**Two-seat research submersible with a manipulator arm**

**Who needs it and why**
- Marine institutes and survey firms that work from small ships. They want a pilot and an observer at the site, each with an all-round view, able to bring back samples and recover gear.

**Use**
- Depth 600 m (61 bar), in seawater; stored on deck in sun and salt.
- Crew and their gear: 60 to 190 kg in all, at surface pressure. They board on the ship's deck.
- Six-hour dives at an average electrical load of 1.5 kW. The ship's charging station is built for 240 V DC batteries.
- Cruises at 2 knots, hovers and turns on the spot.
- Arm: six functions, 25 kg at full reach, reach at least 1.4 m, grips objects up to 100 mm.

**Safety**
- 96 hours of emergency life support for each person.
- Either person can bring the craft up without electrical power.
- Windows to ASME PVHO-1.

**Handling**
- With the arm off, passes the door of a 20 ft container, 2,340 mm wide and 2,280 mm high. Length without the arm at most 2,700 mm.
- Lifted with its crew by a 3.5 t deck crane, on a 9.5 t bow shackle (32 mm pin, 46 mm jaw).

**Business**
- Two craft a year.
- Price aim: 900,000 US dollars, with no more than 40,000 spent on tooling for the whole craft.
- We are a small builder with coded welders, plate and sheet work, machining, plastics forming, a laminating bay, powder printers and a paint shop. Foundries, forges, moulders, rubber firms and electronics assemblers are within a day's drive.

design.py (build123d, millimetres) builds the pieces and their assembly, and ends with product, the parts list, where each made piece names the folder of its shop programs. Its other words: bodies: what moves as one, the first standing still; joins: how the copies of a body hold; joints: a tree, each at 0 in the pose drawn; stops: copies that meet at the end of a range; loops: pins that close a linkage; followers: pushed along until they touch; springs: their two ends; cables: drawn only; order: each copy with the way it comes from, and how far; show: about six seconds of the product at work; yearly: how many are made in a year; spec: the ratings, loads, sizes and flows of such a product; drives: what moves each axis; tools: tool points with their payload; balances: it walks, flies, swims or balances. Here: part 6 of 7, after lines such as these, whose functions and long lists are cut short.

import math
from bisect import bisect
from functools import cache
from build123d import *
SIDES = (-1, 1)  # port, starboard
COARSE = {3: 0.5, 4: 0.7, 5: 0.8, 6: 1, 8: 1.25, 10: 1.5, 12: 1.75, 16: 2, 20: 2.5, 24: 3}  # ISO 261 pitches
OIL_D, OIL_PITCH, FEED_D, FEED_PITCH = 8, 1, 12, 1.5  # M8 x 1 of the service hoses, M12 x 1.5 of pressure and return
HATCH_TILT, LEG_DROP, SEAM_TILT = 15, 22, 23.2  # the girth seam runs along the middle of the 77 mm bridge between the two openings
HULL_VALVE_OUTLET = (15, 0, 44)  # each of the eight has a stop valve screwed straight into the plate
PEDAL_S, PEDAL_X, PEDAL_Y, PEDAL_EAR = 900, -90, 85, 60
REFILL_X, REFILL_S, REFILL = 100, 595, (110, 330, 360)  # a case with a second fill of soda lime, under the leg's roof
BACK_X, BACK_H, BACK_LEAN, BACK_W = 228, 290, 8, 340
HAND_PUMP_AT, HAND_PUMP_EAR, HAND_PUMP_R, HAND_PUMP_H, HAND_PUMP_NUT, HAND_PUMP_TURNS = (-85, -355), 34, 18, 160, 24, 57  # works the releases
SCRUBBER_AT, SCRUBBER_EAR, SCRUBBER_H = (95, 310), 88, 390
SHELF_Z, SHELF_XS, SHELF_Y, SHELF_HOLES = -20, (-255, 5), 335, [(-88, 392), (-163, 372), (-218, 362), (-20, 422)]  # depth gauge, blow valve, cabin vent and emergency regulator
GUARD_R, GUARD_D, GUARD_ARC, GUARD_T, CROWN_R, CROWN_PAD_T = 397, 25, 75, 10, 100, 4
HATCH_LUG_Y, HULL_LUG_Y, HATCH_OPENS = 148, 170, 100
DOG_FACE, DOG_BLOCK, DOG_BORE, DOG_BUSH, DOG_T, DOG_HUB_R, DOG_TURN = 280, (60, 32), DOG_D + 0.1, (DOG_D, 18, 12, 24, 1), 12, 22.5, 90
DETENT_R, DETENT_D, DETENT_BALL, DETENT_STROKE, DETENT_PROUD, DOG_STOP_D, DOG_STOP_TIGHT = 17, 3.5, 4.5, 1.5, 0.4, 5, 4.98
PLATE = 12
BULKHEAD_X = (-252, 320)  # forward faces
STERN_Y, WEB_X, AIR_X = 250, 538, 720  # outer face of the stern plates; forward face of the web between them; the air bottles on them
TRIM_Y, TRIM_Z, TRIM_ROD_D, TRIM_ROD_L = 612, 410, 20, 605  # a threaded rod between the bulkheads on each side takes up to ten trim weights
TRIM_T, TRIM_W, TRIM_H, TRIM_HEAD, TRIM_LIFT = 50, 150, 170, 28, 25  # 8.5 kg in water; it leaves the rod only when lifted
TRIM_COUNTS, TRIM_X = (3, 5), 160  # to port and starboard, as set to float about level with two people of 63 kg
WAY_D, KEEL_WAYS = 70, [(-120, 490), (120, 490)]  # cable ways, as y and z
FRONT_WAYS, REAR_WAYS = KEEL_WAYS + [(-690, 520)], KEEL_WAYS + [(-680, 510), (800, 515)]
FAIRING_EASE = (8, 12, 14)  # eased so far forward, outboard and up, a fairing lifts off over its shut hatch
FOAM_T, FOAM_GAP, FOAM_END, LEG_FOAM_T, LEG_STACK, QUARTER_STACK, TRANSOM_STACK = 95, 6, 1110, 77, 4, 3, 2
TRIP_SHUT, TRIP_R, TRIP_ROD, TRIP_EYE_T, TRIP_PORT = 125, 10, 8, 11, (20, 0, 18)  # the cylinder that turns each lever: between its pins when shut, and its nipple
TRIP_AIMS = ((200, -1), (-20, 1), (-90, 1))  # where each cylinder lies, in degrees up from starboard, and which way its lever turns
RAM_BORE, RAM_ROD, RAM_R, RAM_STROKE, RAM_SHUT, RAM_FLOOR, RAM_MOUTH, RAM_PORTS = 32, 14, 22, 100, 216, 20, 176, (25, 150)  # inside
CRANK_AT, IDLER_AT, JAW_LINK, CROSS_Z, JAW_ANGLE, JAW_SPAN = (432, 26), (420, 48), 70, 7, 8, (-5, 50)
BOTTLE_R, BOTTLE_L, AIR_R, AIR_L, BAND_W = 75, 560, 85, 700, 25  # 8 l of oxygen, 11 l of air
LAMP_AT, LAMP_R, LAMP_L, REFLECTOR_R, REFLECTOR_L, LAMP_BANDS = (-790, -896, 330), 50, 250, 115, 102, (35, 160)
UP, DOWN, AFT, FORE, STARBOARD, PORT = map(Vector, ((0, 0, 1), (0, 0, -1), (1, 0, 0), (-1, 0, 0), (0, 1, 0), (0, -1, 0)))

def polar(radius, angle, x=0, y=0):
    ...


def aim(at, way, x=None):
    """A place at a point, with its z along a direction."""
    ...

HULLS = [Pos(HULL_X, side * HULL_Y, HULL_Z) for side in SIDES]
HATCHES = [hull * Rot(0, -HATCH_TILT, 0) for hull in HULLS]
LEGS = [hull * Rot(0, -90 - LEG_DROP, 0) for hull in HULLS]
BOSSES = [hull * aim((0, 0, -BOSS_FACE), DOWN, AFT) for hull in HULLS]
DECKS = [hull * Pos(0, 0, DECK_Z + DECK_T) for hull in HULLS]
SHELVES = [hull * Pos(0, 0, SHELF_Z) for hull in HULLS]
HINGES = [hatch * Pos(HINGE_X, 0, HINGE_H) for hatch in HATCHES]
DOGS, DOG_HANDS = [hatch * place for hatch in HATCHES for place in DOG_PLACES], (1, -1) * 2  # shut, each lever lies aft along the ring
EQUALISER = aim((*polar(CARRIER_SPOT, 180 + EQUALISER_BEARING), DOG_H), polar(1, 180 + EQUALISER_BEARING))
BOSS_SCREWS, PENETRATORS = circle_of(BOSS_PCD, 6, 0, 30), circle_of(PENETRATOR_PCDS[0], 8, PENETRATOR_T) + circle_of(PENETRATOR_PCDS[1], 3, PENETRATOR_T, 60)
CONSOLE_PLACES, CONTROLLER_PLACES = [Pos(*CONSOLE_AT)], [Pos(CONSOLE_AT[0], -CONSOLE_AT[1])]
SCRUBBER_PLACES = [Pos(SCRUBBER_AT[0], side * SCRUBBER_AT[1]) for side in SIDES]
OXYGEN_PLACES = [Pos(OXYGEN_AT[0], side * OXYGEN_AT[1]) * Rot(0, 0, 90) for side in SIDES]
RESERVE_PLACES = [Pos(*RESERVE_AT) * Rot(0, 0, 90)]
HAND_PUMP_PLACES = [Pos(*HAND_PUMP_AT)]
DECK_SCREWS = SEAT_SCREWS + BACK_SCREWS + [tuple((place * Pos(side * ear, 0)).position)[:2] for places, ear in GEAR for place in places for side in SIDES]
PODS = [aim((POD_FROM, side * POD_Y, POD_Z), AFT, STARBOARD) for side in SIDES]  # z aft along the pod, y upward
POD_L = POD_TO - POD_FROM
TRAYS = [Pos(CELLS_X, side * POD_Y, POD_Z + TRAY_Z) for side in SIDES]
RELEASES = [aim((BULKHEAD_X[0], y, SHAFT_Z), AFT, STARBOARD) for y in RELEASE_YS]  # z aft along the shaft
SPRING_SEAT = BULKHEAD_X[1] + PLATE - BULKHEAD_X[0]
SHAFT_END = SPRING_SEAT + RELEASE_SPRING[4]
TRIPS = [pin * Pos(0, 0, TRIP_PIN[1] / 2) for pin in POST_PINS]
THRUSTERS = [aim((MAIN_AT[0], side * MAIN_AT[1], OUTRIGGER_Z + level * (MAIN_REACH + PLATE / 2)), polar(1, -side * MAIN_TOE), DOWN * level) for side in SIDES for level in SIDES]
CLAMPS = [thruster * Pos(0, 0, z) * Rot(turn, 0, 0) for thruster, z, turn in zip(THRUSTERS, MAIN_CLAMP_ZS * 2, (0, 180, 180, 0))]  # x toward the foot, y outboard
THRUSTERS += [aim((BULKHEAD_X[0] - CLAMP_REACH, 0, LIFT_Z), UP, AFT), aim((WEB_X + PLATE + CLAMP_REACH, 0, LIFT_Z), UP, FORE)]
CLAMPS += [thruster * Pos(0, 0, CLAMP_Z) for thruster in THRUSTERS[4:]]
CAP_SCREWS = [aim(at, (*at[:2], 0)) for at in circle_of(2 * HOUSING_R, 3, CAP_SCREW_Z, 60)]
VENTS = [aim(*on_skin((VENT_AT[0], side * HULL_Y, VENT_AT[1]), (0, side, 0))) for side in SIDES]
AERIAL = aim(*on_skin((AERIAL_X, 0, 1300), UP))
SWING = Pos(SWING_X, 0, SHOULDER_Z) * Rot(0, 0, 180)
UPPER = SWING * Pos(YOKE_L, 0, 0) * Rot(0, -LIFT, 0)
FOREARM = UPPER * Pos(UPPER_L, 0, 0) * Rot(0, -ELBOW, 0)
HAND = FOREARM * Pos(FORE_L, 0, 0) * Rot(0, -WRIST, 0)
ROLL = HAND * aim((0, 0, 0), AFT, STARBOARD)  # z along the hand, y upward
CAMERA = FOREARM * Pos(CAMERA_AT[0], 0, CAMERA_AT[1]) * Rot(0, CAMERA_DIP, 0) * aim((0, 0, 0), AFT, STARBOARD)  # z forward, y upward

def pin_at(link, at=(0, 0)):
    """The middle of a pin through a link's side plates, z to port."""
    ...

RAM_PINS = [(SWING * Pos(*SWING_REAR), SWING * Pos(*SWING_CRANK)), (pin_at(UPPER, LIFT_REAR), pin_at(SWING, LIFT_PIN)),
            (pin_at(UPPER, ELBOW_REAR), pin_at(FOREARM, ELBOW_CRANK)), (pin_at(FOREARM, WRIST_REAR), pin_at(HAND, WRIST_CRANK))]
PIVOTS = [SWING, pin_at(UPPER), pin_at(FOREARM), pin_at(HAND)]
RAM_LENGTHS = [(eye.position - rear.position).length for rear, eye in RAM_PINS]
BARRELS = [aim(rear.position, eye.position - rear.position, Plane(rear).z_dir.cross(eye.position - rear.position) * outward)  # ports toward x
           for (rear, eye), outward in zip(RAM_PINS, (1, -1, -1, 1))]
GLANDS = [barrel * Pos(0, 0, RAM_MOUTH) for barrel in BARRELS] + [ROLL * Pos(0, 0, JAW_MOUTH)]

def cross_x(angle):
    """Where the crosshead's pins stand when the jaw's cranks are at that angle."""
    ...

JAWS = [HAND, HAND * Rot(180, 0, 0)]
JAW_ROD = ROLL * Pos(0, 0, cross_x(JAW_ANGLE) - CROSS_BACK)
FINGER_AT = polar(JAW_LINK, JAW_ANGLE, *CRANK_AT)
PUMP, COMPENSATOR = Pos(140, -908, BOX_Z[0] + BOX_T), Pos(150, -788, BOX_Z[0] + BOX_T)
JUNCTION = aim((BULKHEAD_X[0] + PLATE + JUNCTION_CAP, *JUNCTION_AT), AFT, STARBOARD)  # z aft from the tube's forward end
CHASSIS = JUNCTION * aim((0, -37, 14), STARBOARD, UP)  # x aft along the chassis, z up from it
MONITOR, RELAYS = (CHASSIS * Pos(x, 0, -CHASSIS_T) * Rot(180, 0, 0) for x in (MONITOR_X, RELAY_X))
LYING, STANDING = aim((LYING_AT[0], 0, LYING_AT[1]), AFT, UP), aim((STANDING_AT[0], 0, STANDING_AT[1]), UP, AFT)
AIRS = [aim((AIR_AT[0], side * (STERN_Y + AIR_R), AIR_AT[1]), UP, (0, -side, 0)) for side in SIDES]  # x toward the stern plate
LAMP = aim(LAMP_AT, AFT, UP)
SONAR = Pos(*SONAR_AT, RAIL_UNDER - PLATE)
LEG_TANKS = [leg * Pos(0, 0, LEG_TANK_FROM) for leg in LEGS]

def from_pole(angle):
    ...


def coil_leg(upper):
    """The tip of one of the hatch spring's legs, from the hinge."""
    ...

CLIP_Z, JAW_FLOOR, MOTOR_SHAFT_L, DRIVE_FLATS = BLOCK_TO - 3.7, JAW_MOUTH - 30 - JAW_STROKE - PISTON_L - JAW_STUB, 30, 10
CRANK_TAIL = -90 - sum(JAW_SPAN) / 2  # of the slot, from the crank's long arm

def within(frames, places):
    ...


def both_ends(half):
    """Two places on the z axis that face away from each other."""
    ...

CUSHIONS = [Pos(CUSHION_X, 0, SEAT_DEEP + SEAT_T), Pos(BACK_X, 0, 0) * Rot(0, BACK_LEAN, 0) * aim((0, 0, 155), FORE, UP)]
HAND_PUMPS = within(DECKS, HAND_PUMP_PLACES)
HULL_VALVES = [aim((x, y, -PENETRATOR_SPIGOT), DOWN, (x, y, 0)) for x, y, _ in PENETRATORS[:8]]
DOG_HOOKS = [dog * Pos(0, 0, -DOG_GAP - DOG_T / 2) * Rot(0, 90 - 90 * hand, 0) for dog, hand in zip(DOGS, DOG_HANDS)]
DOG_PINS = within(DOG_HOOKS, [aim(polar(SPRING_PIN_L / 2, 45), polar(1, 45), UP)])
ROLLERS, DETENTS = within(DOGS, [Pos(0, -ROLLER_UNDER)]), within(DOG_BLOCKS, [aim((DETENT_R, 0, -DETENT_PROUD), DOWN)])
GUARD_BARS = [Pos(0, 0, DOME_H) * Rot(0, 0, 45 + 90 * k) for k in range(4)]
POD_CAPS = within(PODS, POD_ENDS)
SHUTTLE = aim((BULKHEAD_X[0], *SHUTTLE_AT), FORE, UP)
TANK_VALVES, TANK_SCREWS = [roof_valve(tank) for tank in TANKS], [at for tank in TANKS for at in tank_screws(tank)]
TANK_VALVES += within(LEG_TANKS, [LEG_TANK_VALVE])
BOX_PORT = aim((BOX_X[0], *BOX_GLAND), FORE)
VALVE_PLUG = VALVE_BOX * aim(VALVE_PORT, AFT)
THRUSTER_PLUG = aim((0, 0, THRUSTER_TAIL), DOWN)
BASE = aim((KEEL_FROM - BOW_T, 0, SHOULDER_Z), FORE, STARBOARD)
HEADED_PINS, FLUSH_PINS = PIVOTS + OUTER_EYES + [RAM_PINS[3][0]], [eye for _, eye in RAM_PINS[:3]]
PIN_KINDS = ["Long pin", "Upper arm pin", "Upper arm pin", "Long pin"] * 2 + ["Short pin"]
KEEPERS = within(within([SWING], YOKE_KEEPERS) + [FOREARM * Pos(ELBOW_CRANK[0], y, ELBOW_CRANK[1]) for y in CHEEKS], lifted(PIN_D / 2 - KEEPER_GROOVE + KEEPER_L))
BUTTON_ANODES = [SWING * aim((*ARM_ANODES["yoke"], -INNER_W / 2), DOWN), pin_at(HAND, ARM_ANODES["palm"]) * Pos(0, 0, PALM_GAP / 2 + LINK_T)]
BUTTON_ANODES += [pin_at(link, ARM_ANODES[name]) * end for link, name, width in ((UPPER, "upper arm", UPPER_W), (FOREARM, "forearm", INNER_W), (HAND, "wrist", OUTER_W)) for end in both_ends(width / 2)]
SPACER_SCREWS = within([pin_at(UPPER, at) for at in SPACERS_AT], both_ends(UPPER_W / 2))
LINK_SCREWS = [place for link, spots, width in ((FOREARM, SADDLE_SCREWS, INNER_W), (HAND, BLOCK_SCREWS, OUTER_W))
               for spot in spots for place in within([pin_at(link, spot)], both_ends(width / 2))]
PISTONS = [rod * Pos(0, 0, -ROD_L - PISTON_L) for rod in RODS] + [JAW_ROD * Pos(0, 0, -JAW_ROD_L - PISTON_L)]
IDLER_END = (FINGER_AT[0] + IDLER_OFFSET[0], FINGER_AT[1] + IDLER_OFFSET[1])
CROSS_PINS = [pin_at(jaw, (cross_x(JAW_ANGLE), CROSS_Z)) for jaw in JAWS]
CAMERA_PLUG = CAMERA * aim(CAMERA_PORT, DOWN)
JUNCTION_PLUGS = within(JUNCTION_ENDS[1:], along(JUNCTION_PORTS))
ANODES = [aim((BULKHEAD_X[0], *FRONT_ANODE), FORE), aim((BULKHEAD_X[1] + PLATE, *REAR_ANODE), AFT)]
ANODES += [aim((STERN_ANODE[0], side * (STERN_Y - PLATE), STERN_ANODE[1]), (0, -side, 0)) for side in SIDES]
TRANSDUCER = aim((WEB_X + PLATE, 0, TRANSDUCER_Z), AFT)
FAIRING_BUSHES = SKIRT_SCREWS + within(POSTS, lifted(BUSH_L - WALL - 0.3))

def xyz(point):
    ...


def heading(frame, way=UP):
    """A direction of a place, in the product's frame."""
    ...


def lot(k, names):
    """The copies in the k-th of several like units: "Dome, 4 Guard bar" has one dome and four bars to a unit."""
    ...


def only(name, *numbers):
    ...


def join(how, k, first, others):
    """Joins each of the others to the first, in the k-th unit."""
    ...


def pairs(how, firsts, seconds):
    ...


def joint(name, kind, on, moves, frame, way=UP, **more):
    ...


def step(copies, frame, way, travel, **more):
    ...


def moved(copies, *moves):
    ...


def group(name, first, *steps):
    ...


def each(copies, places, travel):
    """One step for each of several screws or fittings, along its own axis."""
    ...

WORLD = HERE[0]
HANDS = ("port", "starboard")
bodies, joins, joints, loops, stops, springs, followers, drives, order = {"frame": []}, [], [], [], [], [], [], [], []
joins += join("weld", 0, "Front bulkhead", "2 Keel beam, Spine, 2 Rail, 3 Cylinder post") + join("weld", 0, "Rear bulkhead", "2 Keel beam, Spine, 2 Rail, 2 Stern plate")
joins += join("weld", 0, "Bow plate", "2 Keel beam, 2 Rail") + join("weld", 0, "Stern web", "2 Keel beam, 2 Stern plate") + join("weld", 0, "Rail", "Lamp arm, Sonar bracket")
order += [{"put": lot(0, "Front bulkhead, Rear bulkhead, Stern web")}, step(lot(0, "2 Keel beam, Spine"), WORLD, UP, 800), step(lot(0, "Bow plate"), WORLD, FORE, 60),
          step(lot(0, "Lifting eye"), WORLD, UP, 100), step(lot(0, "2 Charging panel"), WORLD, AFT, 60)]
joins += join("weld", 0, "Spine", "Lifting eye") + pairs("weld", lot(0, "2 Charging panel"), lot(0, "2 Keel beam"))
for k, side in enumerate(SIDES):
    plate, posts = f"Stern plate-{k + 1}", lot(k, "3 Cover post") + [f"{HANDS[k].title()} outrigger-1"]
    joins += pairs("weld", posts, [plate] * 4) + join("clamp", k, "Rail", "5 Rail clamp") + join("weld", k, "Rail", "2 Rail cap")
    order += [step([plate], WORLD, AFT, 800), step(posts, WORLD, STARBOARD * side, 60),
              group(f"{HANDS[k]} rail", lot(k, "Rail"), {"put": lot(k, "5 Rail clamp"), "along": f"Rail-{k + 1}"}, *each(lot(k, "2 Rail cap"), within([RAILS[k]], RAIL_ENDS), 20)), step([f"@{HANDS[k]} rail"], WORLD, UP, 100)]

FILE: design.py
order += [step(lot(0, "Lamp arm, Sonar bracket"), WORLD, DOWN, 100), step(lot(0, "3 Cylinder post"), WORLD, FORE, 30), *each(lot(0, "4 Anode, Transducer"), ANODES + [TRANSDUCER], 30),
          step(lot(0, "2 Oxygen charging valve, 2 Air charging valve"), WORLD, AFT, 100), moved(only("Gland nut", 8, 9, 10, 11), FORE * 30, DOWN * 300),
          {"put": lot(0, "7 Bulkhead trim"), "in_place": "threaded"}]  # each trim is pushed on along its edge

# Battery pods and the drop weight, each on a release shaft
for k, pod in enumerate(PODS):
    name, tray = f"{HANDS[k]} pod", TRAYS[k]
    bodies[name] = lot(k, "Pod tube, 2 Pod cap, 2 Pod seal, 24 Pod screw, Pod vent, Pod connector, 2 Pod hanger, 2 Tray cleat, Battery tray, 4 Tray screw, 10 Battery, Battery strap, Pod contactor, Catalyst, 6 Strap screw")
    joins += join("weld", k, "Pod tube", "2 Pod hanger, 2 Tray cleat")
    order += [group(f"{HANDS[k]} battery", lot(k, "Battery tray"), *(step([cell], tray, UP, 230) for cell in lot(k, "10 Battery")), step(lot(k, "Battery strap"), tray, UP, 230),
                    step(lot(k, "Pod contactor, Catalyst"), tray, UP, 30), step(lot(k, "6 Strap screw")[:2], tray, DOWN, 30), step(lot(k, "6 Strap screw")[2:], tray, UP, 90)),
              group(name, lot(k, "Pod tube"), step(lot(k, "2 Pod hanger"), WORLD, UP, 60), *(step([cleat], WORLD, AFT * side, 60) for cleat, side in zip(lot(k, "2 Tray cleat"), SIDES)),
                    step([f"@{HANDS[k]} battery"], pod, UP, POD_L + 50), *(moved(lot(2 * k + n, "2 Tray screw"), UP * 30, AFT * side * 60) for n, side in enumerate(SIDES)),
                    *(step(lot(n, part), POD_CAPS[n], UP, 40) for n in (2 * k, 2 * k + 1) for part in ("Pod seal", "Pod cap", "12 Pod screw")),
                    step(lot(k, "Pod vent"), pod, DOWN, 40), step(lot(k, "Pod connector"), pod, UP, 40)),
              step(["@" + name], WORLD, DOWN, 320)]
bodies["drop weight"] = lot(0, "Drop weight, 2 Weight hanger")
joins += join("weld", 0, "Drop weight", "2 Weight hanger")
order += [group("drop weight", lot(0, "Drop weight"), step(lot(0, "2 Weight hanger"), WORLD, UP, 40)), step(["@drop weight"], WORLD, DOWN, 560)]
# To jettison, a hull valve is opened and the cabin's hand pump screwed down: 16 turns fill one cylinder. Either cabin drops the weight and its own pod.
# The weight's shaft takes 11 N m, which is 3 MPa over the sea's 6.1 and 3 N m on the handle; the pump can give five times that. Until then the sea holds each piston home.
LOADS = ("port pod", "starboard pod", "drop weight")
for k, (load, release) in enumerate(zip(LOADS, RELEASES)):
    name, barrel, rod, pins = f"{load} release", f"{load} release barrel", f"{load} release rod", only("Shoulder screw", k + 1, k + 4)
    bodies[name], bodies[barrel], bodies[rod] = lot(k, "Release shaft, Release lever, End washer, Release screw") + pins[1:], lot(k, "Release cylinder"), lot(k, "Release rod")
    joins += join("weld", k, "Release shaft", "Release lever")
    joints += [joint(name, "hinge", "frame", name, release, UP * TRIP_AIMS[k][1], range=[0, 90], holds_by=lot(k, "Release spring, End washer")),
               joint(barrel, "hinge", "frame", barrel, TRIPS[k]), joint(rod, "slide", barrel, rod, TRIPS[k], AFT),
               joint(f"{load} drop", "slide", "frame", load, Pos(release.position), DOWN, range=[0, 120], after={name: 90}, comes_out=True, holds_by="load")]
    loops.append({"between": [rod, name], "at": xyz(TRIPS[k] * Pos(TRIP_SHUT, 0)), "axis": heading(TRIPS[k])})
    stops += [{"joint": name, "at": at, "between": [*lot(k, "Release lever"), screw]} for at, screw in zip((0, 90), lot(k, "2 Lever stop"))]
    springs.append({"copy": f"Release spring-{k + 1}", "from": ["frame", xyz(release * Pos(0, 0, SPRING_SEAT))], "to": [name, xyz(release * Pos(0, 0, SHAFT_END))]})
    order += [group(name, lot(k, "Release shaft"), step(lot(k, "Release lever"), release, DOWN, 30)), step(["@" + name], release, DOWN, 640), step(lot(k, "2 Lever stop"), release, DOWN, 30),
              step(lot(k, "Release cylinder, Release rod"), release, DOWN, 30), step(pins, release, DOWN, 40),
              *(moved(lot(k, part), AFT * 60, DOWN * (40 if "pod" in load else 120), AFT * 800) for part in ("Release spring", "End washer", "Release screw"))]
order.append(step(["Shuttle valve-1"], SHUTTLE, UP, 30))

# Thrusters
PROPELLERS = [f"{hand} {level} propeller" for hand in HANDS for level in ("lower", "upper")] + ["bow propeller", "stern propeller"]
thruster_in, tank_in = [], []
for k, (name, thruster) in enumerate(zip(PROPELLERS, THRUSTERS)):
    clamp = [f"Main clamp-{k + 1}" if k < 4 else f"Thruster clamp-{k - 3}"]
    rear, front = ([f"Bearing outer ring-{2 * k + n}", f"Bearing inner ring-{2 * k + n}"] for n in (2, 1))
    bodies[name] = lot(k, "Motor shaft, 2 Bearing inner ring, Rotor, Inner magnet, Drive pin, Outer magnet, Wet rotor, Propeller, 2 Propeller bush")
    joins += join("press", k, "Motor shaft", "2 Bearing inner ring, Drive pin") + join("glue", k, "Motor shaft", "Rotor") + join("glue", k, "Thruster housing", "Stator")
    joins += join("glue", k, "Wet rotor", "Outer magnet, Propeller") + join("press", k, "Wet rotor", "2 Propeller bush") + pairs("clamp", clamp, lot(k, "Thruster housing"))
    joins += [[front[0], f"Thruster housing-{k + 1}", "press"]] + join("press", k, "Inner magnet", "Drive pin") + join("glue", k, "Bearing shield", "Thermal pad") + join("press", k, "Bearing shield", "Shield pin")
    joints.append(joint(name, "hinge", "frame", name, thruster))
    drives.append({"joint": name, "by": lot(k, "Stator, Rotor"), "rated": 6, "peak": 12, "speed": 7200})
    order += [group(f"rotor {k + 1}", lot(k, "Motor shaft"), step(lot(k, "Rotor"), thruster, UP, 140), step(rear, thruster, DOWN, 30), step(front, thruster, UP, 80)),
              group(name, lot(k, "Wet rotor"), *(step([bush], thruster, UP * side, 80) for bush, side in zip(lot(k, "2 Propeller bush"), SIDES)), step(lot(k, "Outer magnet"), thruster, DOWN, 50),
                    step(lot(k, "Propeller"), thruster, UP, 100)),
              group(f"shield {k + 1}", lot(k, "Bearing shield"), step(lot(k, "Shield pin"), thruster, DOWN, 20)),
              group(f"cap {k + 1}", lot(k, "Thruster cap"), step(lot(k, "Cap seal"), thruster, UP, 40), step(lot(k, "Thruster connector"), thruster, DOWN, 30)),
              group(f"cup {k + 1}", lot(k, "Barrier cup"), step(lot(k, "Cup seal"), thruster, DOWN, 20)),
              group(f"thruster {k + 1}", lot(k, "Thruster housing"), step(lot(k, "Stator"), thruster, DOWN, 130), step([f"@rotor {k + 1}"], thruster, DOWN, 200),
                    step([f"@shield {k + 1}"], thruster, DOWN, 60), *(step(lot(k, part), thruster, DOWN, 60) for part in ("Thermal pad", "3 Standoff", "Driver board", "3 Driver screw")), step([f"@cap {k + 1}"], thruster, DOWN, 50),
                    *each(lot(k, "3 Cap screw"), within([thruster], CAP_SCREWS), 20),
                    step(lot(k, "Inner magnet"), thruster, UP, 60), step(lot(k, "Drive pin"), thruster, AFT, 90), step([f"@cup {k + 1}"], thruster, UP, 70), step(lot(k, "Nozzle"), thruster, UP, 90), step(lot(k, "4 Cup screw"), thruster, UP, 140),
                    step(["@" + name], thruster, UP, 120), step(lot(k, "Propeller washer"), thruster, UP, 50), step(lot(k, "Propeller screw"), thruster, UP, 60))]
    pinch, screws = step(lot(k, "Pinch screw"), CLAMPS[k], STARBOARD, 150), step(lot(k, "2 Clamp screw"), CLAMPS[k], AFT, 40)
    if k < 4:
        order += [step(clamp, CLAMPS[k], FORE, 30), screws]
        thruster_in.append([moved([f"@thruster {k + 1}"], Vector(heading(thruster)) * 215, AFT * 400), pinch])
    else:
        thruster_in.append([group(f"clamped thruster {k + 1}", [f"@thruster {k + 1}"], step(clamp, thruster, DOWN, 200), pinch), moved([f"@clamped thruster {k + 1}"], UP * 170, (UP, AFT)[k - 4] * 700), screws])
order += thruster_in[4]

# Gas, tanks and the housings on the frame
for k in range(2):
    joins += [[band, held, "clamp"] for band in lot(k, "2 Air band") for held in (f"Air bottle-{k + 1}", f"Stern plate-{k + 1}")]
    joins += [[band, held, "clamp"] for band in lot(k, "2 Oxygen band") for held in (*lot(k, "2 Oxygen bottle"), "Spine-1")]
NUT_WAYS = ([DOWN * 540], [FORE * 510, DOWN * 540], [AFT * 650], [AFT * 200])
for k, tank in enumerate(("Bow", "Stern")):
    joins += join("weld", 0, f"{tank} tank roof", f"{tank} tank wall, 2 {tank} tank side, {tank} tunnel") + join("weld", 0, f"{tank} tank wall", f"2 {tank} tank side")
    order += [group(f"{tank} tank", [f"{tank} tank roof-1"], step([f"{tank} tunnel-1"], WORLD, UP, 900), step([f"{tank} tank wall-1"], WORLD, AFT, 30),
                    *(step([f"{tank} tank side-{n + 1}"], WORLD, STARBOARD * side, 30) for n, side in enumerate(SIDES)), step(lot(k, "Tank valve"), TANK_VALVES[k], UP, 30),
                    moved(lot(k, "Gland nut"), -Vector(heading(TANK_VALVES[k])) * 14, DOWN * 900), *(step([slab], WORLD, AFT, 60) for slab in lot(0, "2 Transom foam") if tank == "Stern"))]
    tank_in.append([moved([f"@{tank} tank"], UP * 170, (UP, AFT)[k] * 800), step(lot(k, "4 Tank screw"), WORLD, UP, 80), *(moved(lot(n, "2 Tank nut"), DOWN * 20, *NUT_WAYS[n]) for n in (2 * k, 2 * k + 1))])
order += [*tank_in[0], *(step([bottle], STANDING, STARBOARD * side, 60) for bottle, side in zip(lot(1, "2 Oxygen bottle"), SIDES)), {"put": lot(1, "2 Oxygen band"), "in_place": "threaded"}]
joins += join("glue", 0, "Spine", "2 Waist foam") + pairs("glue", lot(0, "2 Keel foam"), lot(0, "2 Keel beam")) + pairs("glue", lot(0, "2 Transom foam"), lot(0, "Stern tank wall, Transom foam"))
order += [step(lot(k, "Waist foam, Keel foam"), WORLD, STARBOARD * side, 100) for k, side in enumerate(SIDES)]
joins += join("glue", 0, "Tail foam", "2 Keel beam") + pairs("glue", ["Tail foam-1"], ["Tail foam-2"])
order += [step([slab], WORLD, AFT, 100) for slab in lot(0, "2 Tail foam")]
housings = [
    group("chassis", ["Chassis-1"], step(lot(0, "Converter, Contactor, Fuse block"), CHASSIS, UP, 30), step(lot(0, "6 Gear screw"), CHASSIS, UP, 80),
          step(lot(0, "Insulation monitor, Relay module"), MONITOR, UP, 30), step(lot(0, "4 Monitor screw"), MONITOR, UP, 50)),
    group("junction lid", ["Junction lid-1"], step(["Junction seal-2"], JUNCTION, DOWN, 20), step(only("Connector", *range(3, 19)), JUNCTION, UP, 30)),
    group("junction", ["Junction base-1"], step(["Junction seal-1"], JUNCTION, UP, 20), step(["@chassis"], JUNCTION, UP, 30), step(lot(0, "2 Chassis screw"), JUNCTION, UP, 320),
          step(["Junction tube-1"], JUNCTION, UP, 340), step(lot(0, "4 Junction screw"), JUNCTION, DOWN, 40), step(["@junction lid"], JUNCTION, UP, 30), step(lot(1, "4 Junction screw"), JUNCTION, UP, 70)),
    step(["@junction"], WORLD, DOWN, 260), step(lot(0, "4 Junction bolt"), WORLD, FORE, 50),
    group("side box", ["Box shell-1"], step(["Box front-1"], WORLD, FORE, 30), step(["Box rear-1"], WORLD, AFT, 30), step(lot(0, "2 Box post"), WORLD, PORT, 30), step(["Box gland-1"], WORLD, FORE, 30), step(["Gland nut-4"], WORLD, AFT, 30),
          {"put": ["Box trim-1"], "in_place": "threaded"}),
    step(["@side box"], WORLD, DOWN, 360), moved(lot(0, "4 Box screw"), FORE * 60, PORT * 300),
    moved(["Oil filter-1"], UP * 5, AFT * 40, PORT * 300), step(lot(2, "2 Pump screw"), WORLD, DOWN, 30), moved(lot(2, "2 Pump nut"), UP * 20, AFT * 60, PORT * 300),
    moved(["Compensator-1"], UP * 5, PORT * 300), step(lot(1, "2 Pump screw"), WORLD, DOWN, 30), moved(lot(1, "2 Pump nut"), UP * 20, PORT * 300),
    moved(["Pump unit-1"], UP * 5, PORT * 200), step(lot(0, "2 Pump screw"), WORLD, DOWN, 30), *(moved([nut], UP * 170, FORE * side * 50, PORT * 200) for nut, side in zip(lot(0, "2 Pump nut"), SIDES)),
    group("box lid", ["Box lid-1"], step(["Handle-1"], WORLD, PORT, 30), step(lot(0, "2 Handle screw"), WORLD, STARBOARD, 30)),
    step(["@box lid"], WORLD, PORT, 40), step(lot(0, "4 Lid screw"), WORLD, PORT, 30),
    group("valve cover", ["Valve cover-1"], step(["Valve board-1"], WORLD, UP, 100), step(lot(0, "6 Board screw"), WORLD, UP, 110), step(["Connector-2"], WORLD, AFT, 30), moved(["Gland nut-7"], FORE * 20, UP * 90)),

    group("valve box", ["Manifold-1"], step(lot(0, "5 Lock valve, Cavity plug"), WORLD, DOWN, 70), step(lot(0, "5 Valve, Jaw valve"), WORLD, DOWN, 80), step(lot(0, "12 Drilling plug"), WORLD, AFT, 20),
          step(only("Hose elbow", *range(13, 26, 2)), WORLD, UP, 20), step(only("Hose elbow", *range(14, 25, 2)), WORLD, AFT, 20),
          step(lot(0, "2 Feed elbow"), WORLD, PORT, 20), step(lot(0, "2 Gallery plug"), WORLD, STARBOARD, 20), step(["Valve gasket-1"], WORLD, DOWN, 80),
          step(["@valve cover"], WORLD, DOWN, 80), step(lot(0, "8 Valve cover screw"), WORLD, DOWN, 120)),
    step(["@valve box"], WORLD, DOWN, 120), step(lot(0, "2 Manifold screw"), WORLD, FORE, 50),
    step(lot(0, "Lamp, Reflector"), WORLD, DOWN, 60), {"put": lot(0, "2 Lamp band"), "in_place": "threaded"},
    step(lot(0, "Sonar, Sonar head"), WORLD, DOWN, 60), step(lot(0, "2 Sonar screw"), WORLD, UP, 60),
]
joins += join("weld", 0, "Box shell", "Box front, Box rear") + pairs("weld", lot(0, "2 Box post"), lot(0, "Box front, Box rear")) + [[band, held, "clamp"] for band in lot(0, "2 Lamp band") for held in lot(0, "Lamp, Lamp arm")]


def through_hatch(copy, k, place, first):
    """A piece of the cabin comes down the hatch's axis to the cabin's middle, across, and then onto its place."""
    inside = HULLS[k].position + Vector(0, 0, -120) - (place.position + Vector(first))
    return moved([copy], first, (inside.X + 32, inside.Y, 0), Vector(heading(HATCHES[k])) * 900)


# Hulls and their cabins. The girth seam is welded, ground and radiographed while both openings are bare; the collars then leave 40 mm between them for torch and probe.
for k, (hull, hatch, leg, boss, hinge, deck) in enumerate(zip(HULLS, HATCHES, LEGS, BOSSES, HINGES, DECKS)):
    name = f"{HANDS[k]} hull"
    joins += join("weld", k, "Lower hemisphere", "Upper hemisphere, Leg collar, Rear foot, Penetrator boss, Cabin deck, Instrument shelf") + join("weld", k, "Leg cylinder", "Leg collar, Leg cap, Front foot, Pedal plate, 2 Refill bar")
    joins += join("weld", k, "Upper hemisphere", "Hatch collar") + join("weld", k, "Seat ring", "Hatch collar, 2 Hull lug, 2 Roller block") + join("weld", k, "Stop bar", "2 Hull lug") + pairs("glue", lot(k, "Seat cushion, Cushion"), lot(k, "Seat, Backrest"))
    screws, pump = lot(k, "30 Cabin screw"), f"{HANDS[k]} release pump"
    bodies[pump] = lot(k, "Release handle")
    joints.append(joint(pump, "screw", "frame", pump, HAND_PUMPS[k], DOWN, pitch=COARSE[12], range=[0, 360 * HAND_PUMP_TURNS]))
    units = lot(k, "Emergency battery, 2 Oxygen controller, 2 Scrubber, Controller") + [f"@{HANDS[k]} {part}" for part in ("release pump", "console", "backrest", "seat")]
    spots = RESERVE_PLACES + OXYGEN_PLACES + SCRUBBER_PLACES + CONTROLLER_PLACES + HAND_PUMP_PLACES + CONSOLE_PLACES + [Pos(BACK_X + 20, 0), Pos(30, 0)]
    gear = zip(units, spots, ((18, 19), (14, 15), (16, 17), (10, 11), (12, 13), (8, 9), (20, 21), (6, 7), (4, 5), (0, 1, 2, 3)), (20,) * 9 + (130,))
    order += [
        group(f"{HANDS[k]} seat", lot(k, "Seat"), step(lot(k, "Seat cushion"), deck, UP, 120)),
        group(f"{HANDS[k]} backrest", lot(k, "Backrest"), step(lot(k, "Cushion"), CUSHIONS[1], UP, 30)),
        group(f"{HANDS[k]} console", lot(k, "Console"), step(lot(k, "Stop button, Joystick"), deck, UP, 30), step(lot(k, "2 Control nut"), deck, DOWN, 80)),
        group(pump, lot(k, "Release pump, Release handle")),
        group(f"{HANDS[k]} penetrators", lot(k, "Penetrator plate"), step(lot(k, "Penetrator seal"), boss, DOWN, 20), step(lot(k, "3 Penetrator, 8 Hull union"), boss, UP, 30), step(lot(k, "8 Hull valve"), boss, DOWN, 30)),
        group(name, lot(k, "Lower hemisphere"), moved(lot(k, "Cabin deck"), UP * 235, from_pole(SEAM_TILT) * 400), moved(lot(k, "Instrument shelf"), PORT * 60, from_pole(SEAM_TILT) * 300),
              step(lot(k, "Upper hemisphere"), hull, from_pole(SEAM_TILT), 100), step(lot(k, "Hatch collar"), hatch, UP, 100), step(lot(k, "Leg collar"), leg, UP, 100),
              step(lot(k, "Leg cylinder"), leg, UP, 100), step(lot(k, "2 Refill bar"), leg, UP, 600), step(lot(k, "Pedal plate"), leg, UP, 120), step(lot(k, "Leg cap"), leg, UP, 40), step(lot(k, "Seat ring"), hatch, UP, 60), step(lot(k, "2 Roller block"), hatch, UP, 60),
              step(lot(k, "2 Hull lug"), hatch, AFT, 60), step(lot(k, "Stop bar"), hinge, STARBOARD, 400), step(lot(k, "Front foot, Rear foot, Penetrator boss"), hull, DOWN, 200),
              step([f"@{HANDS[k]} penetrators"], boss, UP, 40), step(lot(k, "6 Penetrator screw"), boss, UP, 60), {"put": lot(k, "4 Deck trim"), "in_place": "threaded"},
              *(moved(copies, Vector(heading(leg)) * -PEDAL_S, Vector(heading(hatch)) * 900) for copies in (lot(k, "2 Pedal"), screws[22:26])),
              moved(lot(k, "Refill case"), heading(leg, AFT * 2), Vector(heading(leg)) * -(REFILL_S + 20), Vector(heading(hatch)) * 900),
              moved(screws[26:], heading(leg, FORE * 30), Vector(heading(leg)) * -REFILL_S, Vector(heading(hatch)) * 900),
              through_hatch(f"Emergency regulator-{k + 1}", k, SHELVES[k] * Pos(SHELF_HOLES[3]), (0, 0, 20)),
              *(each_step for copy, place, fixings, rise in gear for each_step in (
                  through_hatch(copy, k, deck * place, (0, 0, rise)), *(through_hatch(screws[n], k, deck * Pos(DECK_SCREWS[n]), (0, 0, SCRUBBER_H + 20)) for n in fixings))),
              *(through_hatch(copy, k, SHELVES[k] * Pos(at), (0, 0, 20)) for copy, at in zip(lot(k, "Depth gauge, Blow valve, Cabin vent"), SHELF_HOLES)),
              *(through_hatch(nut, k, SHELVES[k] * Pos(at), (0, 0, -20)) for nut, at in zip(lot(k, "4 Shelf nut"), SHELF_HOLES))),
        moved(["@" + name], (0, SIDES[k] * 32, 50), (0, SIDES[k] * 30, 50), (0, SIDES[k] * 48, 150), UP * 1000), step(lot(k, "4 Foot bolt"), WORLD, FORE, 100), step(lot(k, "4 Foot nut"), WORLD, AFT, 30),
    ]

# Housings, foam, leg tanks and trim weights
order += housings
for k, side in enumerate(SIDES):
    plate, stern, quarter = f"Stern plate-{k + 1}", lot(k, "Soffit foam, Lower stern foam, Middle stern foam, Upper stern foam"), lot(k, "Inner quarter foam, 2 Quarter foam")
    bilge, saddles = lot(k, "Lower bilge foam, Upper bilge foam, Skeg foam, Sole foam"), lot(k, "4 Rear leg foam")
    joins += pairs("glue", stern[:3] + quarter[:1], [plate] * 4) + pairs("glue", stern[1:] + quarter[1:], stern[:-1] + quarter[:-1]) + join("glue", k, "Leg cylinder", "4 Rear leg foam")
    joins += pairs("glue", bilge, ["Rear bulkhead-1", bilge[0], bilge[0], bilge[2]]) + join("glue", k, "Chine foam", "4 Rear leg foam")
    order += [*(step([slab], WORLD, (0.7, 0.7 * side, 0), 400) for slab in stern),
              *(moved([slab], (0, side * (830 - STERN_Y - (n + 1) * FOAM_T), 0), AFT * 80, STARBOARD * side * 300) for n, slab in enumerate(quarter)),
              *(step([slab], WORLD, STARBOARD * side, 600) for slab in bilge),
              group(f"{HANDS[k]} leg foam", lot(k, "Chine foam"), *(step([slab], LEGS[k], AFT, 600) for slab in saddles)), step([f"@{HANDS[k]} leg foam"], LEGS[k], polar(1, 25 * side), 500)]
for k, (side, tank) in enumerate(zip(SIDES, LEG_TANKS)):
    name, valve, nuts = f"{HANDS[k]} leg tank", TANK_VALVES[k + 2], lot(k, "4 Trim nut")
    joins += join("weld", k, "Leg tank roof", "Valve boss, Leg tank floor, Leg tank back, Leg tank front") + join("weld", k, "Leg tank floor", "Leg tank back, Leg tank front") + join("glue", k, "Leg tank front", "Nose foam")
    joins += [[band, held, "clamp"] for band in lot(k, "2 Leg tank band") for held in lot(k, "Leg tank roof, Leg cylinder")]
    order += [group(name, lot(k, "Leg tank roof"), step(lot(k, "Valve boss"), tank, DOWN, 60), step(lot(k, "Leg tank floor"), tank, FORE, 200), step(lot(k, "Leg tank back"), tank, DOWN, 30),
                    step(lot(k, "Leg tank front"), tank, UP, 30), step(lot(k + 2, "Tank valve"), valve, UP, 30), step(lot(k, "Nose foam"), tank, UP, 30)),
              step(["@" + name], tank, AFT, 400), {"put": lot(k, "2 Leg tank band"), "in_place": "threaded"},
              step(lot(k, "Trim rod"), WORLD, FORE, TRIM_ROD_L), *({"put": copies, "along": f"Trim rod-{k + 1}"} for copies in (nuts[1:], lot(k, "2 Trim washer"))),  # run on before the rod enters the rear bulkhead
              step(nuts[:1], WORLD, FORE, 40), *(moved([weight], UP * (TRIM_LIFT + 0.5), STARBOARD * side * (TRIM_HEAD + TRIM_ROD_D / 2 + 0.5), DOWN * 250) for weight in only("Trim weight", *(k * TRIM_COUNTS[0] + n + 1 for n in range(TRIM_COUNTS[k]))))]

# Hatches. Each dog turns from inside and from outside; the cabin vent evens out the pressure from inside, and the equalising valve from outside.
for k, (hatch, hinge) in enumerate(zip(HATCHES, HINGES)):
    name, dogs, fittings, hooks = f"{HANDS[k]} hatch", [f"{HANDS[k]} {hand} dog" for hand in ("left", "right")], [], []
    bodies[name] = lot(k, "Carrier ring, Dome, Dome seal, Dome gasket, Dome pad, 4 Guard bar, Crown, Crown pad, Guard ring, 16 Guard screw, 2 Hatch lug, 2 Hinge bush, 2 Dog block, 4 Dog bush, 2 Dog stop, 2 Detent body, Equalising valve")
    joins += join("weld", k, "Crown", "4 Guard bar") + join("weld", k, "Guard ring", "4 Guard bar") + join("glue", k, "Crown", "Crown pad") + join("glue", k, "Carrier ring", "Dome gasket")
    joins += join("weld", k, "Carrier ring", "2 Hatch lug, 2 Dog block") + pairs("press", lot(k, "2 Hinge bush"), lot(k, "2 Hatch lug"))
    joints.append(joint(name, "hinge", "frame", name, hinge, STARBOARD, range=[0, HATCH_OPENS], after={dog: DOG_TURN for dog in dogs}, holds_by="hand"))
    stops += [{"joint": name, "at": 0, "between": lot(k, "Carrier ring, Seat ring")}, {"joint": name, "at": HATCH_OPENS, "between": [f"Hatch lug-{2 * k + 1}", *lot(k, "Stop bar")]}]
    springs.append({"copy": f"Hatch spring-{k + 1}", "from": ["frame", xyz(hinge * Pos(coil_leg(False)))], "to": [name, xyz(hinge * Pos(coil_leg(True)))]})
    for n, dog in enumerate(dogs, 2 * k):
        roller, ball, (inner, outer) = f"{dog} roller", f"{dog} ball", lot(n, "2 Dog bush")
        bodies[dog], bodies[roller], bodies[ball] = lot(n, "Dog shaft, 2 Dog seal, Dog handle, Dog, Dog pin"), lot(n, "Dog roller"), lot(n, "Detent ball")
        joins += join("weld", n, "Dog shaft", "Dog handle") + join("press", n, "Dog pin", "Dog shaft, Dog") + join("press", n, "Dog block", "Dog stop") + pairs("press", (inner, outer), lot(n, "Dog block") + lot(k, "Carrier ring"))
        joints += [joint(dog, "hinge", name, dog, DOG_HOOKS[n], range=[0, DOG_TURN], holds_by=lot(n, "Detent ball, Dog")), joint(roller, "hinge", "frame", roller, ROLLERS[n]),
                   joint(ball, "slide", name, ball, DETENTS[n], DOWN, range=[0, DETENT_STROKE])]
        stops += [{"joint": dog, "at": at, "between": lot(n, "Dog, Dog stop")} for at in (0, DOG_TURN)]
        followers.append({"joint": ball, "between": lot(n, "Detent ball, Dog"), "toward": -1})
        order += [moved(lot(n, "Roller stud, Dog roller"), heading(DOGS[n], DOWN * 40), heading(hatch, UP * 100)),
                  group(dog, lot(n, "Dog shaft"), step(lot(n, "Dog handle"), DOGS[n], UP, 30), *(step([seal], DOGS[n], DOWN, 140) for seal in lot(n, "2 Dog seal")[::-1]))]
        fittings += [*(step(copies, DOGS[n], DOWN, 40) for copies in (lot(n, "Dog block"), [inner], lot(n, "Dog stop"), lot(n, "Detent body, Detent ball"))), step([outer], DOGS[n], UP, 30), step(["@" + dog], DOGS[n], UP, 170)]
        hooks += [step(lot(n, "Dog"), DOGS[n], DOWN, 40), step(lot(n, "Dog pin"), DOG_PINS[n], UP, 60)]
    order += [group(f"{HANDS[k]} guard", lot(k, "Crown"), *(step([bar], hatch * place, from_pole(180 - GUARD_ARC), 30) for bar, place in zip(lot(k, "4 Guard bar"), GUARD_BARS)),
                    step(lot(k, "Guard ring"), hatch, DOWN, 30), step(lot(k, "Crown pad"), hatch, DOWN, 30)),
              group(name, lot(k, "Carrier ring"), step(lot(k, "2 Hatch lug"), hatch, AFT, 40), *fittings, step(lot(k, "Equalising valve"), hatch * EQUALISER, UP, 30),
                    *(step([bush], hinge, STARBOARD * side, 30) for bush, side in zip(lot(k, "2 Hinge bush"), SIDES))),
              step(lot(k, "Hatch seal"), hatch, UP, 30), step(["@" + name], hatch, UP, 150),
              group(f"{HANDS[k]} spring", lot(k, "Hatch spring"), step(lot(k, "Spring arbor"), hinge, STARBOARD, 310)), step([f"@{HANDS[k]} spring"], hinge, AFT, 140),
              step(lot(k, "Hinge pin"), hinge, STARBOARD, 420), *(step([f"{part}-{10 + k}"], hinge, PORT, 30) for part in ("Pin washer", "Pin nut")), *hooks,
              *(step(lot(k, part), hatch, UP, 420) for part in ("Dome gasket", "Dome seal", "Dome", "Dome pad")), step([f"@{HANDS[k]} guard"], hatch, UP, 420), step(lot(k, "16 Guard screw"), hatch, UP, 40)]

# What is serviced goes in last, and so comes out with hatches and foam in place: the lying oxygen bottles from astern, the stern thruster and tank, the air bottles, the main thrusters, and the fairings.
order += [step(lot(0, "2 Oxygen bottle"), WORLD, AFT, 1400), {"put": lot(0, "2 Oxygen band"), "in_place": "threaded"}, *thruster_in[5], *tank_in[1],
          step(lot(0, "2 Air bottle"), WORLD, UP, 1100), {"put": lot(0, "4 Air band"), "in_place": "threaded"}, *(each_step for steps in thruster_in[:4] for each_step in steps)]
for k, (hand, side) in enumerate(zip(HANDS, SIDES)):
    forward, outboard, up = FAIRING_EASE
    order += [group(f"{hand} fairing", [f"{hand.title()} fairing-1"], step(lot(k, "Vent fitting"), VENTS[k], UP, 30), step([f"Gland nut-{k + 5}"], VENTS[k], DOWN, 30)),
              moved([f"@{hand} fairing"], (-forward, side * outboard, up), UP * 1300)]
order += [group("stern cover", ["Stern cover-1"], step(["Aerial-1"], AERIAL, UP, 30), step(["Gland nut-3"], AERIAL, DOWN, 30)), step(["@stern cover"], WORLD, UP, 450),
          *each(lot(0, "16 Fairing bush, 10 Skirt screw, 6 Cover screw"), FAIRING_BUSHES * 2, 30)]

# The arm
AXES = ("swing", "lift", "elbow", "wrist pitch")
LINKS = ("frame", "yoke", "upper arm", "forearm", "wrist")


def headed(n):
    """The copy that is the arm's n-th headed pin."""
    kind = PIN_KINDS[n - 1]
    return only(kind, PIN_KINDS[:n].count(kind))


def pinned(*numbers):
    return [copy for n in numbers for copy in headed(n) + lot(n - 1, "Pin washer, Pin nut")]


def pin_in(n):
    place = HEADED_PINS[n - 1]
    return [step(headed(n), place, UP, 120), step([f"Pin washer-{n}"], place, DOWN, 30), step([f"Pin nut-{n}"], place, DOWN, 30)]


def piston_rings(k):
    return [step(lot(k, "Piston seal"), PISTONS[k], UP, 130), step(lot(k, "Piston guide"), PISTONS[k], DOWN, 60)]


def gland_rings(k):
    return [step(lot(k, ring), GLANDS[k], way, 30) for ring, way in (("Back-up ring", DOWN), ("Gland seal", DOWN), ("Rod seal", DOWN), ("Rod guide", DOWN), ("Wiper", UP))]


def screws_in(*numbers):
    return each(only("Link screw", *numbers), [LINK_SCREWS[n - 1] for n in numbers], 35)


bodies["yoke"] = lot(0, "Yoke, 4 Pivot bush, 2 Flush pin, 4 Keeper screw, Arm anode")
bodies["upper arm"] = lot(0, "2 Upper arm plate, 2 Link spacer, 4 Spacer screw") + pinned(2, 3, 6, 7) + only("Eye spacer", 3, 4, 5, 6) + lot(1, "2 Arm anode")
bodies["forearm"] = lot(1, "4 Pivot bush") + ["Flush pin-3", "Pin washer-9", "Pin nut-9"] + lot(2, "2 Keeper screw, 2 Arm anode") + lot(
    0, "2 Forearm plate, 4 Link screw, Short pin, Camera saddle, Camera tube, Camera cap, Camera window, Camera hood, Camera seal, Window seal, Camera module, 2 Camera screw, 2 Camera band, Connector")
bodies["wrist"] = lot(0, "2 Wrist plate, Wrist block, Roll motor, 3 Motor screw, Wrist sleeve, 4 Sleeve screw, 2 Wrist bush") + only("Link screw", *range(5, 13)) + lot(2, "4 Hose elbow") + pinned(4, 8) + lot(3, "2 Eye spacer, 2 Arm anode")
bodies["claw"] = lot(0, "Spindle, 3 Spindle seal, Spindle circlip, Jaw spring, Roll motor shaft, Palm, 4 Palm screw, 4 Palm pin") + lot(4, "Gland, Gland seal, Back-up ring, Rod guide, Rod seal, Wiper") + ["Arm anode-2"]
bodies["jaw rod"] = lot(0, "Jaw rod, Crosshead, 2 Jaw pin") + lot(4, "Piston seal, Piston guide")
joins += join("weld", 0, "Base flange", "2 Base plate, 2 Base web") + [[web, plate, "weld"] for web in lot(0, "2 Base web") for plate in lot(0, "2 Base plate")] + join("press", 0, "Yoke", "4 Pivot bush")
joins += pairs("press", lot(1, "4 Pivot bush"), lot(0, "2 Forearm plate") * 2)
joins += join("press", 0, "Wrist sleeve", "2 Wrist bush") + join("snap", 0, "Spindle", "Spindle circlip") + join("press", 0, "Palm", "4 Palm pin") + join("press", 0, "Crosshead", "2 Jaw pin")
joins += [fit for k in range(len(GLANDS)) for fit in join("press", k, "Gland", "Rod guide, Wiper")]
joins += [[band, held, "clamp"] for band in lot(0, "2 Camera band") for held in lot(0, "Camera tube, Camera saddle")]
# A cylinder's stroke is its joint's range: swing -60 to 60 degrees, lift -15 to 85, elbow -125 to -5, wrist pitch -80 to 40.
# The valves limit swing and wrist pitch to 12 MPa, the roll to 14, the jaw to 11.2 closing and 10.2 opening, and lift and elbow to 17 pushing and 21 pulling.
# The jaw has none, and its valve joins both sides to the return when it is dead: without power or after the stop button, the spring lets go of whatever is held.
FORCES = ((7800, 9600), (13600, 13600), (13600, 13600), (7800, 9600))  # pull and push
RAM_BARS = (120, 210, 210, 120)  # the highest oil pressure in each barrel
for k, (axis, way) in enumerate(zip(AXES, (UP, DOWN, DOWN, DOWN))):
    barrel, rod, ram, (rear, eye), drawn = f"{axis} barrel", f"{axis} rod", f"{axis} cylinder", RAM_PINS[k], RAM_LENGTHS[k] - RAM_SHUT
    holder, pushed = (LINKS[2], LINKS[1]) if axis == "lift" else LINKS[k:k + 2]
    bushes = lot(k, "2 Cylinder bush")
    bodies[barrel], bodies[rod] = lot(k, "Barrel, Gland, Gland seal, Back-up ring, Rod guide, Rod seal, Wiper, 2 Hose elbow") + bushes[:1], lot(k, "Piston rod, Piston seal, Piston guide, Rod eye") + bushes[1:]
    joins += pairs("press", bushes, lot(k, "Barrel, Rod eye"))
    joints += [joint(axis, "hinge", LINKS[k], LINKS[k + 1], PIVOTS[k], way), joint(barrel, "hinge", holder, barrel, rear),
               joint(ram, "slide", barrel, rod, BARRELS[k], range=[round(end - drawn, 2) for end in (0, RAM_STROKE)])]
    loops.append({"between": [rod, pushed], "at": xyz(eye), "axis": heading(eye)})
    drives.append({"joint": ram, "by": lot(k, "Barrel, Piston rod"), "rated": FORCES[k][0], "peak": FORCES[k][1], "speed": 20, "brake": True})
    order += [group(rod, lot(k, "Piston rod"), *piston_rings(k)), group(f"{axis} eye", lot(k, "Rod eye"), step(bushes[1:], eye, UP, 50)),
              group(f"{axis} gland", lot(k, "Gland"), *gland_rings(k)),
              group(ram, lot(k, "Barrel"), step(bushes[:1], rear, UP, 50), step(lot(k, "2 Hose elbow"), BARRELS[k], AFT, 20), step(["@" + rod], BARRELS[k], UP, 170),
                    step([f"@{axis} gland"], BARRELS[k], UP, 160), step([f"@{axis} eye"], BARRELS[k], UP, 30))]
JAW_TRAVEL = [cross_x(angle) - cross_x(JAW_ANGLE) for angle in JAW_SPAN]
joints += [joint("wrist roll", "hinge", "wrist", "claw", ROLL), joint("jaw", "slide", "claw", "jaw rod", JAW_ROD, range=[round(end, 2) for end in JAW_TRAVEL])]
drives += [{"joint": "wrist roll", "by": lot(0, "Roll motor, Roll motor shaft"), "rated": 50, "peak": 57, "speed": 120, "brake": True},
           {"joint": "jaw", "by": lot(0, "Spindle, Jaw rod"), "rated": 6800, "peak": 8400, "speed": 10}]
springs.append({"copy": "Jaw spring-1", "from": ["claw", xyz(ROLL * Pos(0, 0, JAW_FLOOR))], "to": ["jaw rod", xyz(PISTONS[4])]})
jaw_steps = []
for k, (level, jaw) in enumerate(zip(("upper", "lower"), JAWS)):
    crank, link, finger, pins = f"{level} crank", f"{level} link", f"{level} finger", lot(k + 1, "2 Jaw pin")
    bodies[crank], bodies[link], bodies[finger] = lot(k, "2 Jaw crank") + pins[:1], lot(k, "2 Jaw link") + pins[1:], lot(k, "Finger")
    joins += pairs("press", lot(k, "2 Jaw crank, 2 Jaw link"), [pins[0]] * 2 + [pins[1]] * 2)
    joints += [joint(name, "hinge", on, name, pin_at(jaw, at)) for name, on, at in ((crank, "claw", CRANK_AT), (link, "claw", IDLER_AT), (finger, crank, FINGER_AT))]
    slot = polar(1, JAW_ANGLE + CRANK_TAIL)
    loops += [{"between": [finger, link], "at": xyz(pin_at(jaw, IDLER_END)), "axis": heading(jaw, STARBOARD)},
              {"between": [crank, "jaw rod"], "type": "slot", "at": xyz(CROSS_PINS[k]), "axis": heading(jaw, STARBOARD), "along": heading(jaw, (slot[0], 0, slot[1]))}]
    order.append(group(finger, lot(k, "Finger"), step(pins, jaw, STARBOARD, 40), *(step([f"Jaw crank-{2 * k + n + 1}", f"Jaw link-{2 * k + n + 1}"], jaw, STARBOARD * side, 20) for n, side in enumerate(SIDES))))
    jaw_steps += [step(["@" + finger], jaw, (-slot[0], 0, -slot[1]), 80), step(lot(k, "2 Palm pin"), jaw, STARBOARD, 60)]
order += [
    group("jaw rod", ["Jaw rod-1"], *piston_rings(4)), group("jaw gland", ["Gland-5"], *gland_rings(4)),
    group("crosshead", ["Crosshead-1"], step(lot(0, "2 Jaw pin"), HAND, STARBOARD, 40)),
    group("claw", ["Spindle-1"], *(step([seal], ROLL, DOWN, 170) for seal in lot(0, "3 Spindle seal")[::-1]), step(["Jaw spring-1"], ROLL, UP, 130), step(["@jaw rod"], ROLL, UP, 130), step(["@jaw gland"], ROLL, UP, 90),
          step(["@crosshead"], ROLL, UP, 30), step(["Palm-1"], ROLL, UP, 70), step(lot(0, "4 Palm screw"), ROLL, UP, 90), *jaw_steps),
    group("sleeve", ["Wrist sleeve-1"], step(["Wrist bush-1"], ROLL, DOWN, 20), step(["Wrist bush-2"], ROLL, UP, 20), step(only("Hose elbow", 11, 12), ROLL, STARBOARD, 20), step(["@claw"], ROLL, UP, 180),
          step(["Spindle circlip-1"], ROLL, DOWN, 50)),
    group("wrist", ["Wrist block-1"], step(lot(0, "Roll motor, Roll motor shaft"), ROLL, DOWN, 50), step(lot(0, "3 Motor screw"), ROLL, UP, 80), step(only("Hose elbow", 9, 10), ROLL, STARBOARD, 20),
          step(["@sleeve"], ROLL, UP, 60), step(lot(0, "4 Sleeve screw"), ROLL, DOWN, 170), *(step([f"Wrist plate-{n + 1}"], HAND, STARBOARD * side, 30) for n, side in enumerate(SIDES)), *screws_in(*range(5, 13))),
    *(group(f"forearm plate {n + 1}", [f"Forearm plate-{n + 1}"], step(only("Pivot bush", 5 + n, 7 + n), FOREARM, STARBOARD * side, 20)) for n, side in enumerate(SIDES)),
    group("forearm", ["Camera saddle-1"], *(step([f"@forearm plate {n + 1}"], FOREARM, STARBOARD * side, 30) for n, side in enumerate(SIDES)), *screws_in(1, 2, 3, 4),
          step(["@wrist pitch cylinder"], FOREARM, DOWN, 120), *pin_in(9), step(["@elbow cylinder"], BARRELS[2], DOWN, 60), step(["Flush pin-3"], FOREARM, STARBOARD, 80),
          *each(lot(2, "2 Keeper screw"), KEEPERS[4:], 20)),
    group("shoulder", ["Yoke-1"], *each(lot(0, "4 Pivot bush"), within(PIVOTS[:2], both_ends(0)), 20), step(["@swing cylinder"], BARRELS[0], DOWN, 60), step(["Flush pin-1"], SWING, UP, 80),
          step(["@lift cylinder"], BARRELS[1], DOWN, 160), step(["Flush pin-2"], SWING, STARBOARD, 80), *each(lot(0, "4 Keeper screw"), KEEPERS, 20)),
    group("upper arm", lot(0, "2 Link spacer"), *(step([f"Upper arm plate-{n + 1}"], UPPER, STARBOARD * side, 30) for n, side in enumerate(SIDES)), *each(lot(0, "4 Spacer screw"), SPACER_SCREWS, 35)),
    group("arm base", ["Base flange-1"], step(lot(0, "2 Base web"), BASE, UP, 30), step(lot(0, "2 Base plate"), BASE, UP, 300)), step(["@arm base"], BASE, UP, 60), step(lot(0, "4 Base screw"), BASE, UP, 60),
    step(["@shoulder"], SWING, AFT, 340), step(lot(0, "2 Eye spacer"), SWING, STARBOARD, 60), *pin_in(1), *pin_in(5),
    step(["@upper arm"], UPPER, AFT, 350), step(lot(1, "2 Eye spacer"), UPPER, DOWN, 60), *pin_in(2), *pin_in(6),
    step(["@forearm"], UPPER, UP, 200), step(lot(2, "2 Eye spacer"), UPPER, UP, 60), *pin_in(3), *pin_in(7),
    step(["@wrist"], HAND, AFT, 120), step(lot(3, "2 Eye spacer"), HAND, DOWN, 60), *pin_in(4), *pin_in(8),
    group("camera cap", ["Camera cap-1"], step(["Camera seal-1"], CAMERA, UP, 40), step(["Connector-1"], CAMERA, DOWN, 30), step(["Camera module-1"], CAMERA, UP, 40), step(lot(0, "2 Camera screw"), CAMERA, UP, 300)),
    group("camera window", ["Camera window-1"], step(["Window seal-1"], CAMERA, UP, 30)),
    group("camera", ["Camera tube-1"], step(["@camera cap"], CAMERA, DOWN, 300), step(["@camera window"], CAMERA, UP, 40), step(["Camera hood-1"], CAMERA, UP, 50)),
    step(["@camera"], CAMERA, STARBOARD, 60), {"put": lot(0, "2 Camera band"), "in_place": "threaded"}, *each(lot(0, "8 Arm anode"), BUTTON_ANODES, 20),
]


def tip(place, out):
    """The end of a plug, so far out along its axis."""
    return place * Pos(0, 0, out)


def nipple(elbow, d=OIL_D):
    return elbow * aim((d + 6, 0, d - 1), AFT)


def run(d, finish, *stations, body="frame"):
    """A cable through stations: points, or places whose z points into the cable at its two ends; a name changes the body that carries what follows."""
    found = []
    for station in stations:
        if isinstance(station, str):
            body = station
        else:
            found.append((body, station, Vector(xyz(station))))
    through = []
    for n, (body, station, at) in enumerate(found):
        legs = [(b[2] - a[2]) / (b[2] - a[2]).length ** 2 for a, b in zip(found[max(n - 1, 0):n + 1], found[max(n - 1, 0) + 1:n + 2])]
        way = Vector(heading(station)) * (-1 if n else 1) if isinstance(station, Location) else sum(legs, Vector()).normalized()
        through.append([body, xyz(at), xyz(way)])
    return {"d": d, "finish": finish, "through": through}


def points(frame, *local):
    return [(frame * Pos(at)).position for at in local]


def mirrored(side, *local):
    return [(x, side * y, z) for x, y, z in local]


def inboard(n):
    """From the n-th plug of the junction housing to the duct between the hulls and the pods."""
    plug_end = tip(JUNCTION_PLUGS[n], 34)
    return [plug_end, plug_end.position + Vector(60, -55, 0), (240, 600, 490)]


def astern(n):
    """From the n-th plug of the junction housing through the rear bulkhead."""
    plug_end = tip(JUNCTION_PLUGS[n], 34)
    return [plug_end, (326, *(0.2 * c + 0.8 * middle for c, middle in zip(xyz(plug_end)[1:], REAR_WAYS[3])))]


OXYGEN_WAYS, POD_WAY, WEIGHT_WAY, DEPTH_WAY, VENT_WAY, AIR_WAY, BLOW_WAY, MAIN_WAY, WIRE_WAYS = (1, 0), 2, 3, 4, 5, 6, 7, 10, (8, 9)  # through each penetrator plate


def sea_side(k, n):
    """From the k-th hull's n-th way, downward."""
    end = BOSSES[k] * Pos(PENETRATORS[n]) * Pos(0, 0, 34)
    return [end, end.position + DOWN * 45]


def cabin_side(k, n):
    """From a hull valve's outlet into the bilge, or up from a penetrator between the valves."""
    if n < len(HULL_VALVES):
        valve = BOSSES[k] * HULL_VALVES[n]
        return [valve * aim(HULL_VALVE_OUTLET, AFT), *points(valve, Vector(HULL_VALVE_OUTLET) + (24, 0, 3))]
    end = BOSSES[k] * Pos(PENETRATORS[n]) * aim((0, 0, -12), DOWN)
    return [end, end.position + UP * 105]


def trip_port(k):
    return TRIPS[k] * Pos(TRIP_PORT)


RUBBER, LEAD = "black rubber", "red plastic"
TO_PORT = [(240, 0, 480), (240, -580, 490), (326, *REAR_WAYS[2])]
BOW_WAYS, STERN_WAYS = ([(x + PLATE / 2, *way) for way in KEEL_WAYS] for x in BULKHEAD_X)
PORT_BOW_WAY = [(200, 300, 484), (120, 0, 484), (-100, -600, 490), (-246, *FRONT_WAYS[2])]
UP_THE_SPINE = [(210, -380, 485), STERN_WAYS[0], (400, -75, 520), (420, -40, 640), (405, -30, 850), (400, -35, 1330)]
BESIDE_THE_BOTTLES = [(540, 205, 1180), (490, 200, 900), (440, 200, 660), (405, 172, 530), STERN_WAYS[1], (210, 380, 485)]
TO_LEG_TANKS = [[*way, *mirrored(side, (-450, 175, 1292), (-580, 175, 1208), (-680, 182, 1160), (-714, 270, 1178), (-730, 400, 1226))] for side, way in zip(SIDES, ([], [(-325, -90, 1368), (-330, 100, 1362), (-385, 170, 1330)]))]

THRUSTER_ENDS = [tip(thruster * THRUSTER_PLUG, 34) for thruster in THRUSTERS]
cables = [
    run(10, RUBBER, *inboard(5), (150, 330, 480), (-100, 130, 485), BOW_WAYS[1], (-440, 40, 385), THRUSTER_ENDS[4]),
    run(10, RUBBER, *inboard(4), (240, 200, 480), STERN_WAYS[1], (540, 60, 450), (740, 15, 385), THRUSTER_ENDS[5]),
    run(6, RUBBER, *inboard(3), (230, 200, 485), STERN_WAYS[1], (540, 90, 455), (680, 45, 480), tip(TRANSDUCER, 90)),
    run(10, RUBBER, *inboard(9), (150, 330, 475), (-100, 140, 480), BOW_WAYS[1], (-500, 110, 440), (-730, 20, 438), tip(VALVE_PLUG, 34)),
    run(10, RUBBER, *inboard(13), *PORT_BOW_WAY, (-420, -850, 380), tip(LAMP, LAMP_L)),
    run(6, RUBBER, *inboard(14), *PORT_BOW_WAY, (-450, -810, 560), (-800, -850, 625), (-1010, -760, 625), (-1150, -600, 620), (-1185, -545, 685), tip(SONAR, 30)),
    run(12, RUBBER, *inboard(15), *PORT_BOW_WAY[:2], (-100, -640, 485), (-140, -790, 481), tip(BOX_PORT, 34)),
    run(12, RUBBER, BOX_PORT * aim((0, 0, -15), DOWN), (55, -878, 492), PUMP * Pos(-25, 0, 145)),
    run(9, "#c8cfb8 plastic", *inboard(2), (150, 200, 478), (-100, -110, 485), BOW_WAYS[0], (-600, -135, 490), (-930, -195, 520), (-1042, -220, 560), (-1091, -200, 469), (-1158, -150, 381),
        (-1298, -100, 489), "yoke", (-1431, -100, 617), "upper arm", (-1431, -90, 809), (-1362, -90, 952), "forearm", (-1378, -50, 1045), tip(CAMERA_PLUG, 34)),
    run(4, RUBBER, "forearm", CAMERA_PLUG * aim((0, 0, -15), DOWN), *points(CAMERA, (0, -58, 45)), CAMERA * aim((0, -40, 70), PORT)),
    run(5, RUBBER, AERIAL * aim((0, 0, -18), DOWN), (545, 8, 1460), (430, 22, 1425), *reversed(mirrored(-1, *UP_THE_SPINE)), *sea_side(1, WIRE_WAYS[0])[::-1]),
    run(6, RUBBER, AIRS[0] * aim((0, 13, AIR_L + 35), STARBOARD), (590, -310, 1250), (520, -200, 1350), (380, -70, 1420), (100, -60, 1430), (-200, -110, 1412), (-290, -150, 1390), TANK_VALVES[0] * aim((16, 0, 12), AFT)),
    run(6, RUBBER, AIRS[1] * aim((0, -13, AIR_L + 35), PORT), (590, 310, 1250), (530, 215, 1350), (550, 200, 1475), TANK_VALVES[1] * aim((-16, 0, 12), FORE)),
    run(5, RUBBER, *sea_side(0, WIRE_WAYS[0]), *UP_THE_SPINE, (370, -50, 1410), (100, -45, 1420), (-200, -80, 1410), (-300, -100, 1390), (-352, -112, 1352), TANK_VALVES[0] * aim((0, 16, 12), STARBOARD)),
    run(5, RUBBER, *sea_side(0, WIRE_WAYS[1]), *UP_THE_SPINE, (440, 0, 1450), (580, 110, 1494), (640, 145, 1491), TANK_VALVES[1] * aim((0, -16, 12), PORT)),
    run(5, RUBBER, *sea_side(0, BLOW_WAY), *UP_THE_SPINE, (370, -62, 1402), (100, -54, 1412), (-200, -122, 1402), (-300, -170, 1388), (-350, -196, 1352), TANK_VALVES[0] * aim((0, -16, 12), PORT)),
    run(5, RUBBER, *sea_side(1, BLOW_WAY), *BESIDE_THE_BOTTLES[::-1], (540, 180, 1350), (570, 165, 1485), TANK_VALVES[1] * aim((-11, -11, 12), (-1, -1, 0))),
    run(5, RUBBER, SHUTTLE * aim((-14, 0, 20), FORE), (-290, -25, 358), (-312, 12, 372), trip_port(2)),
]
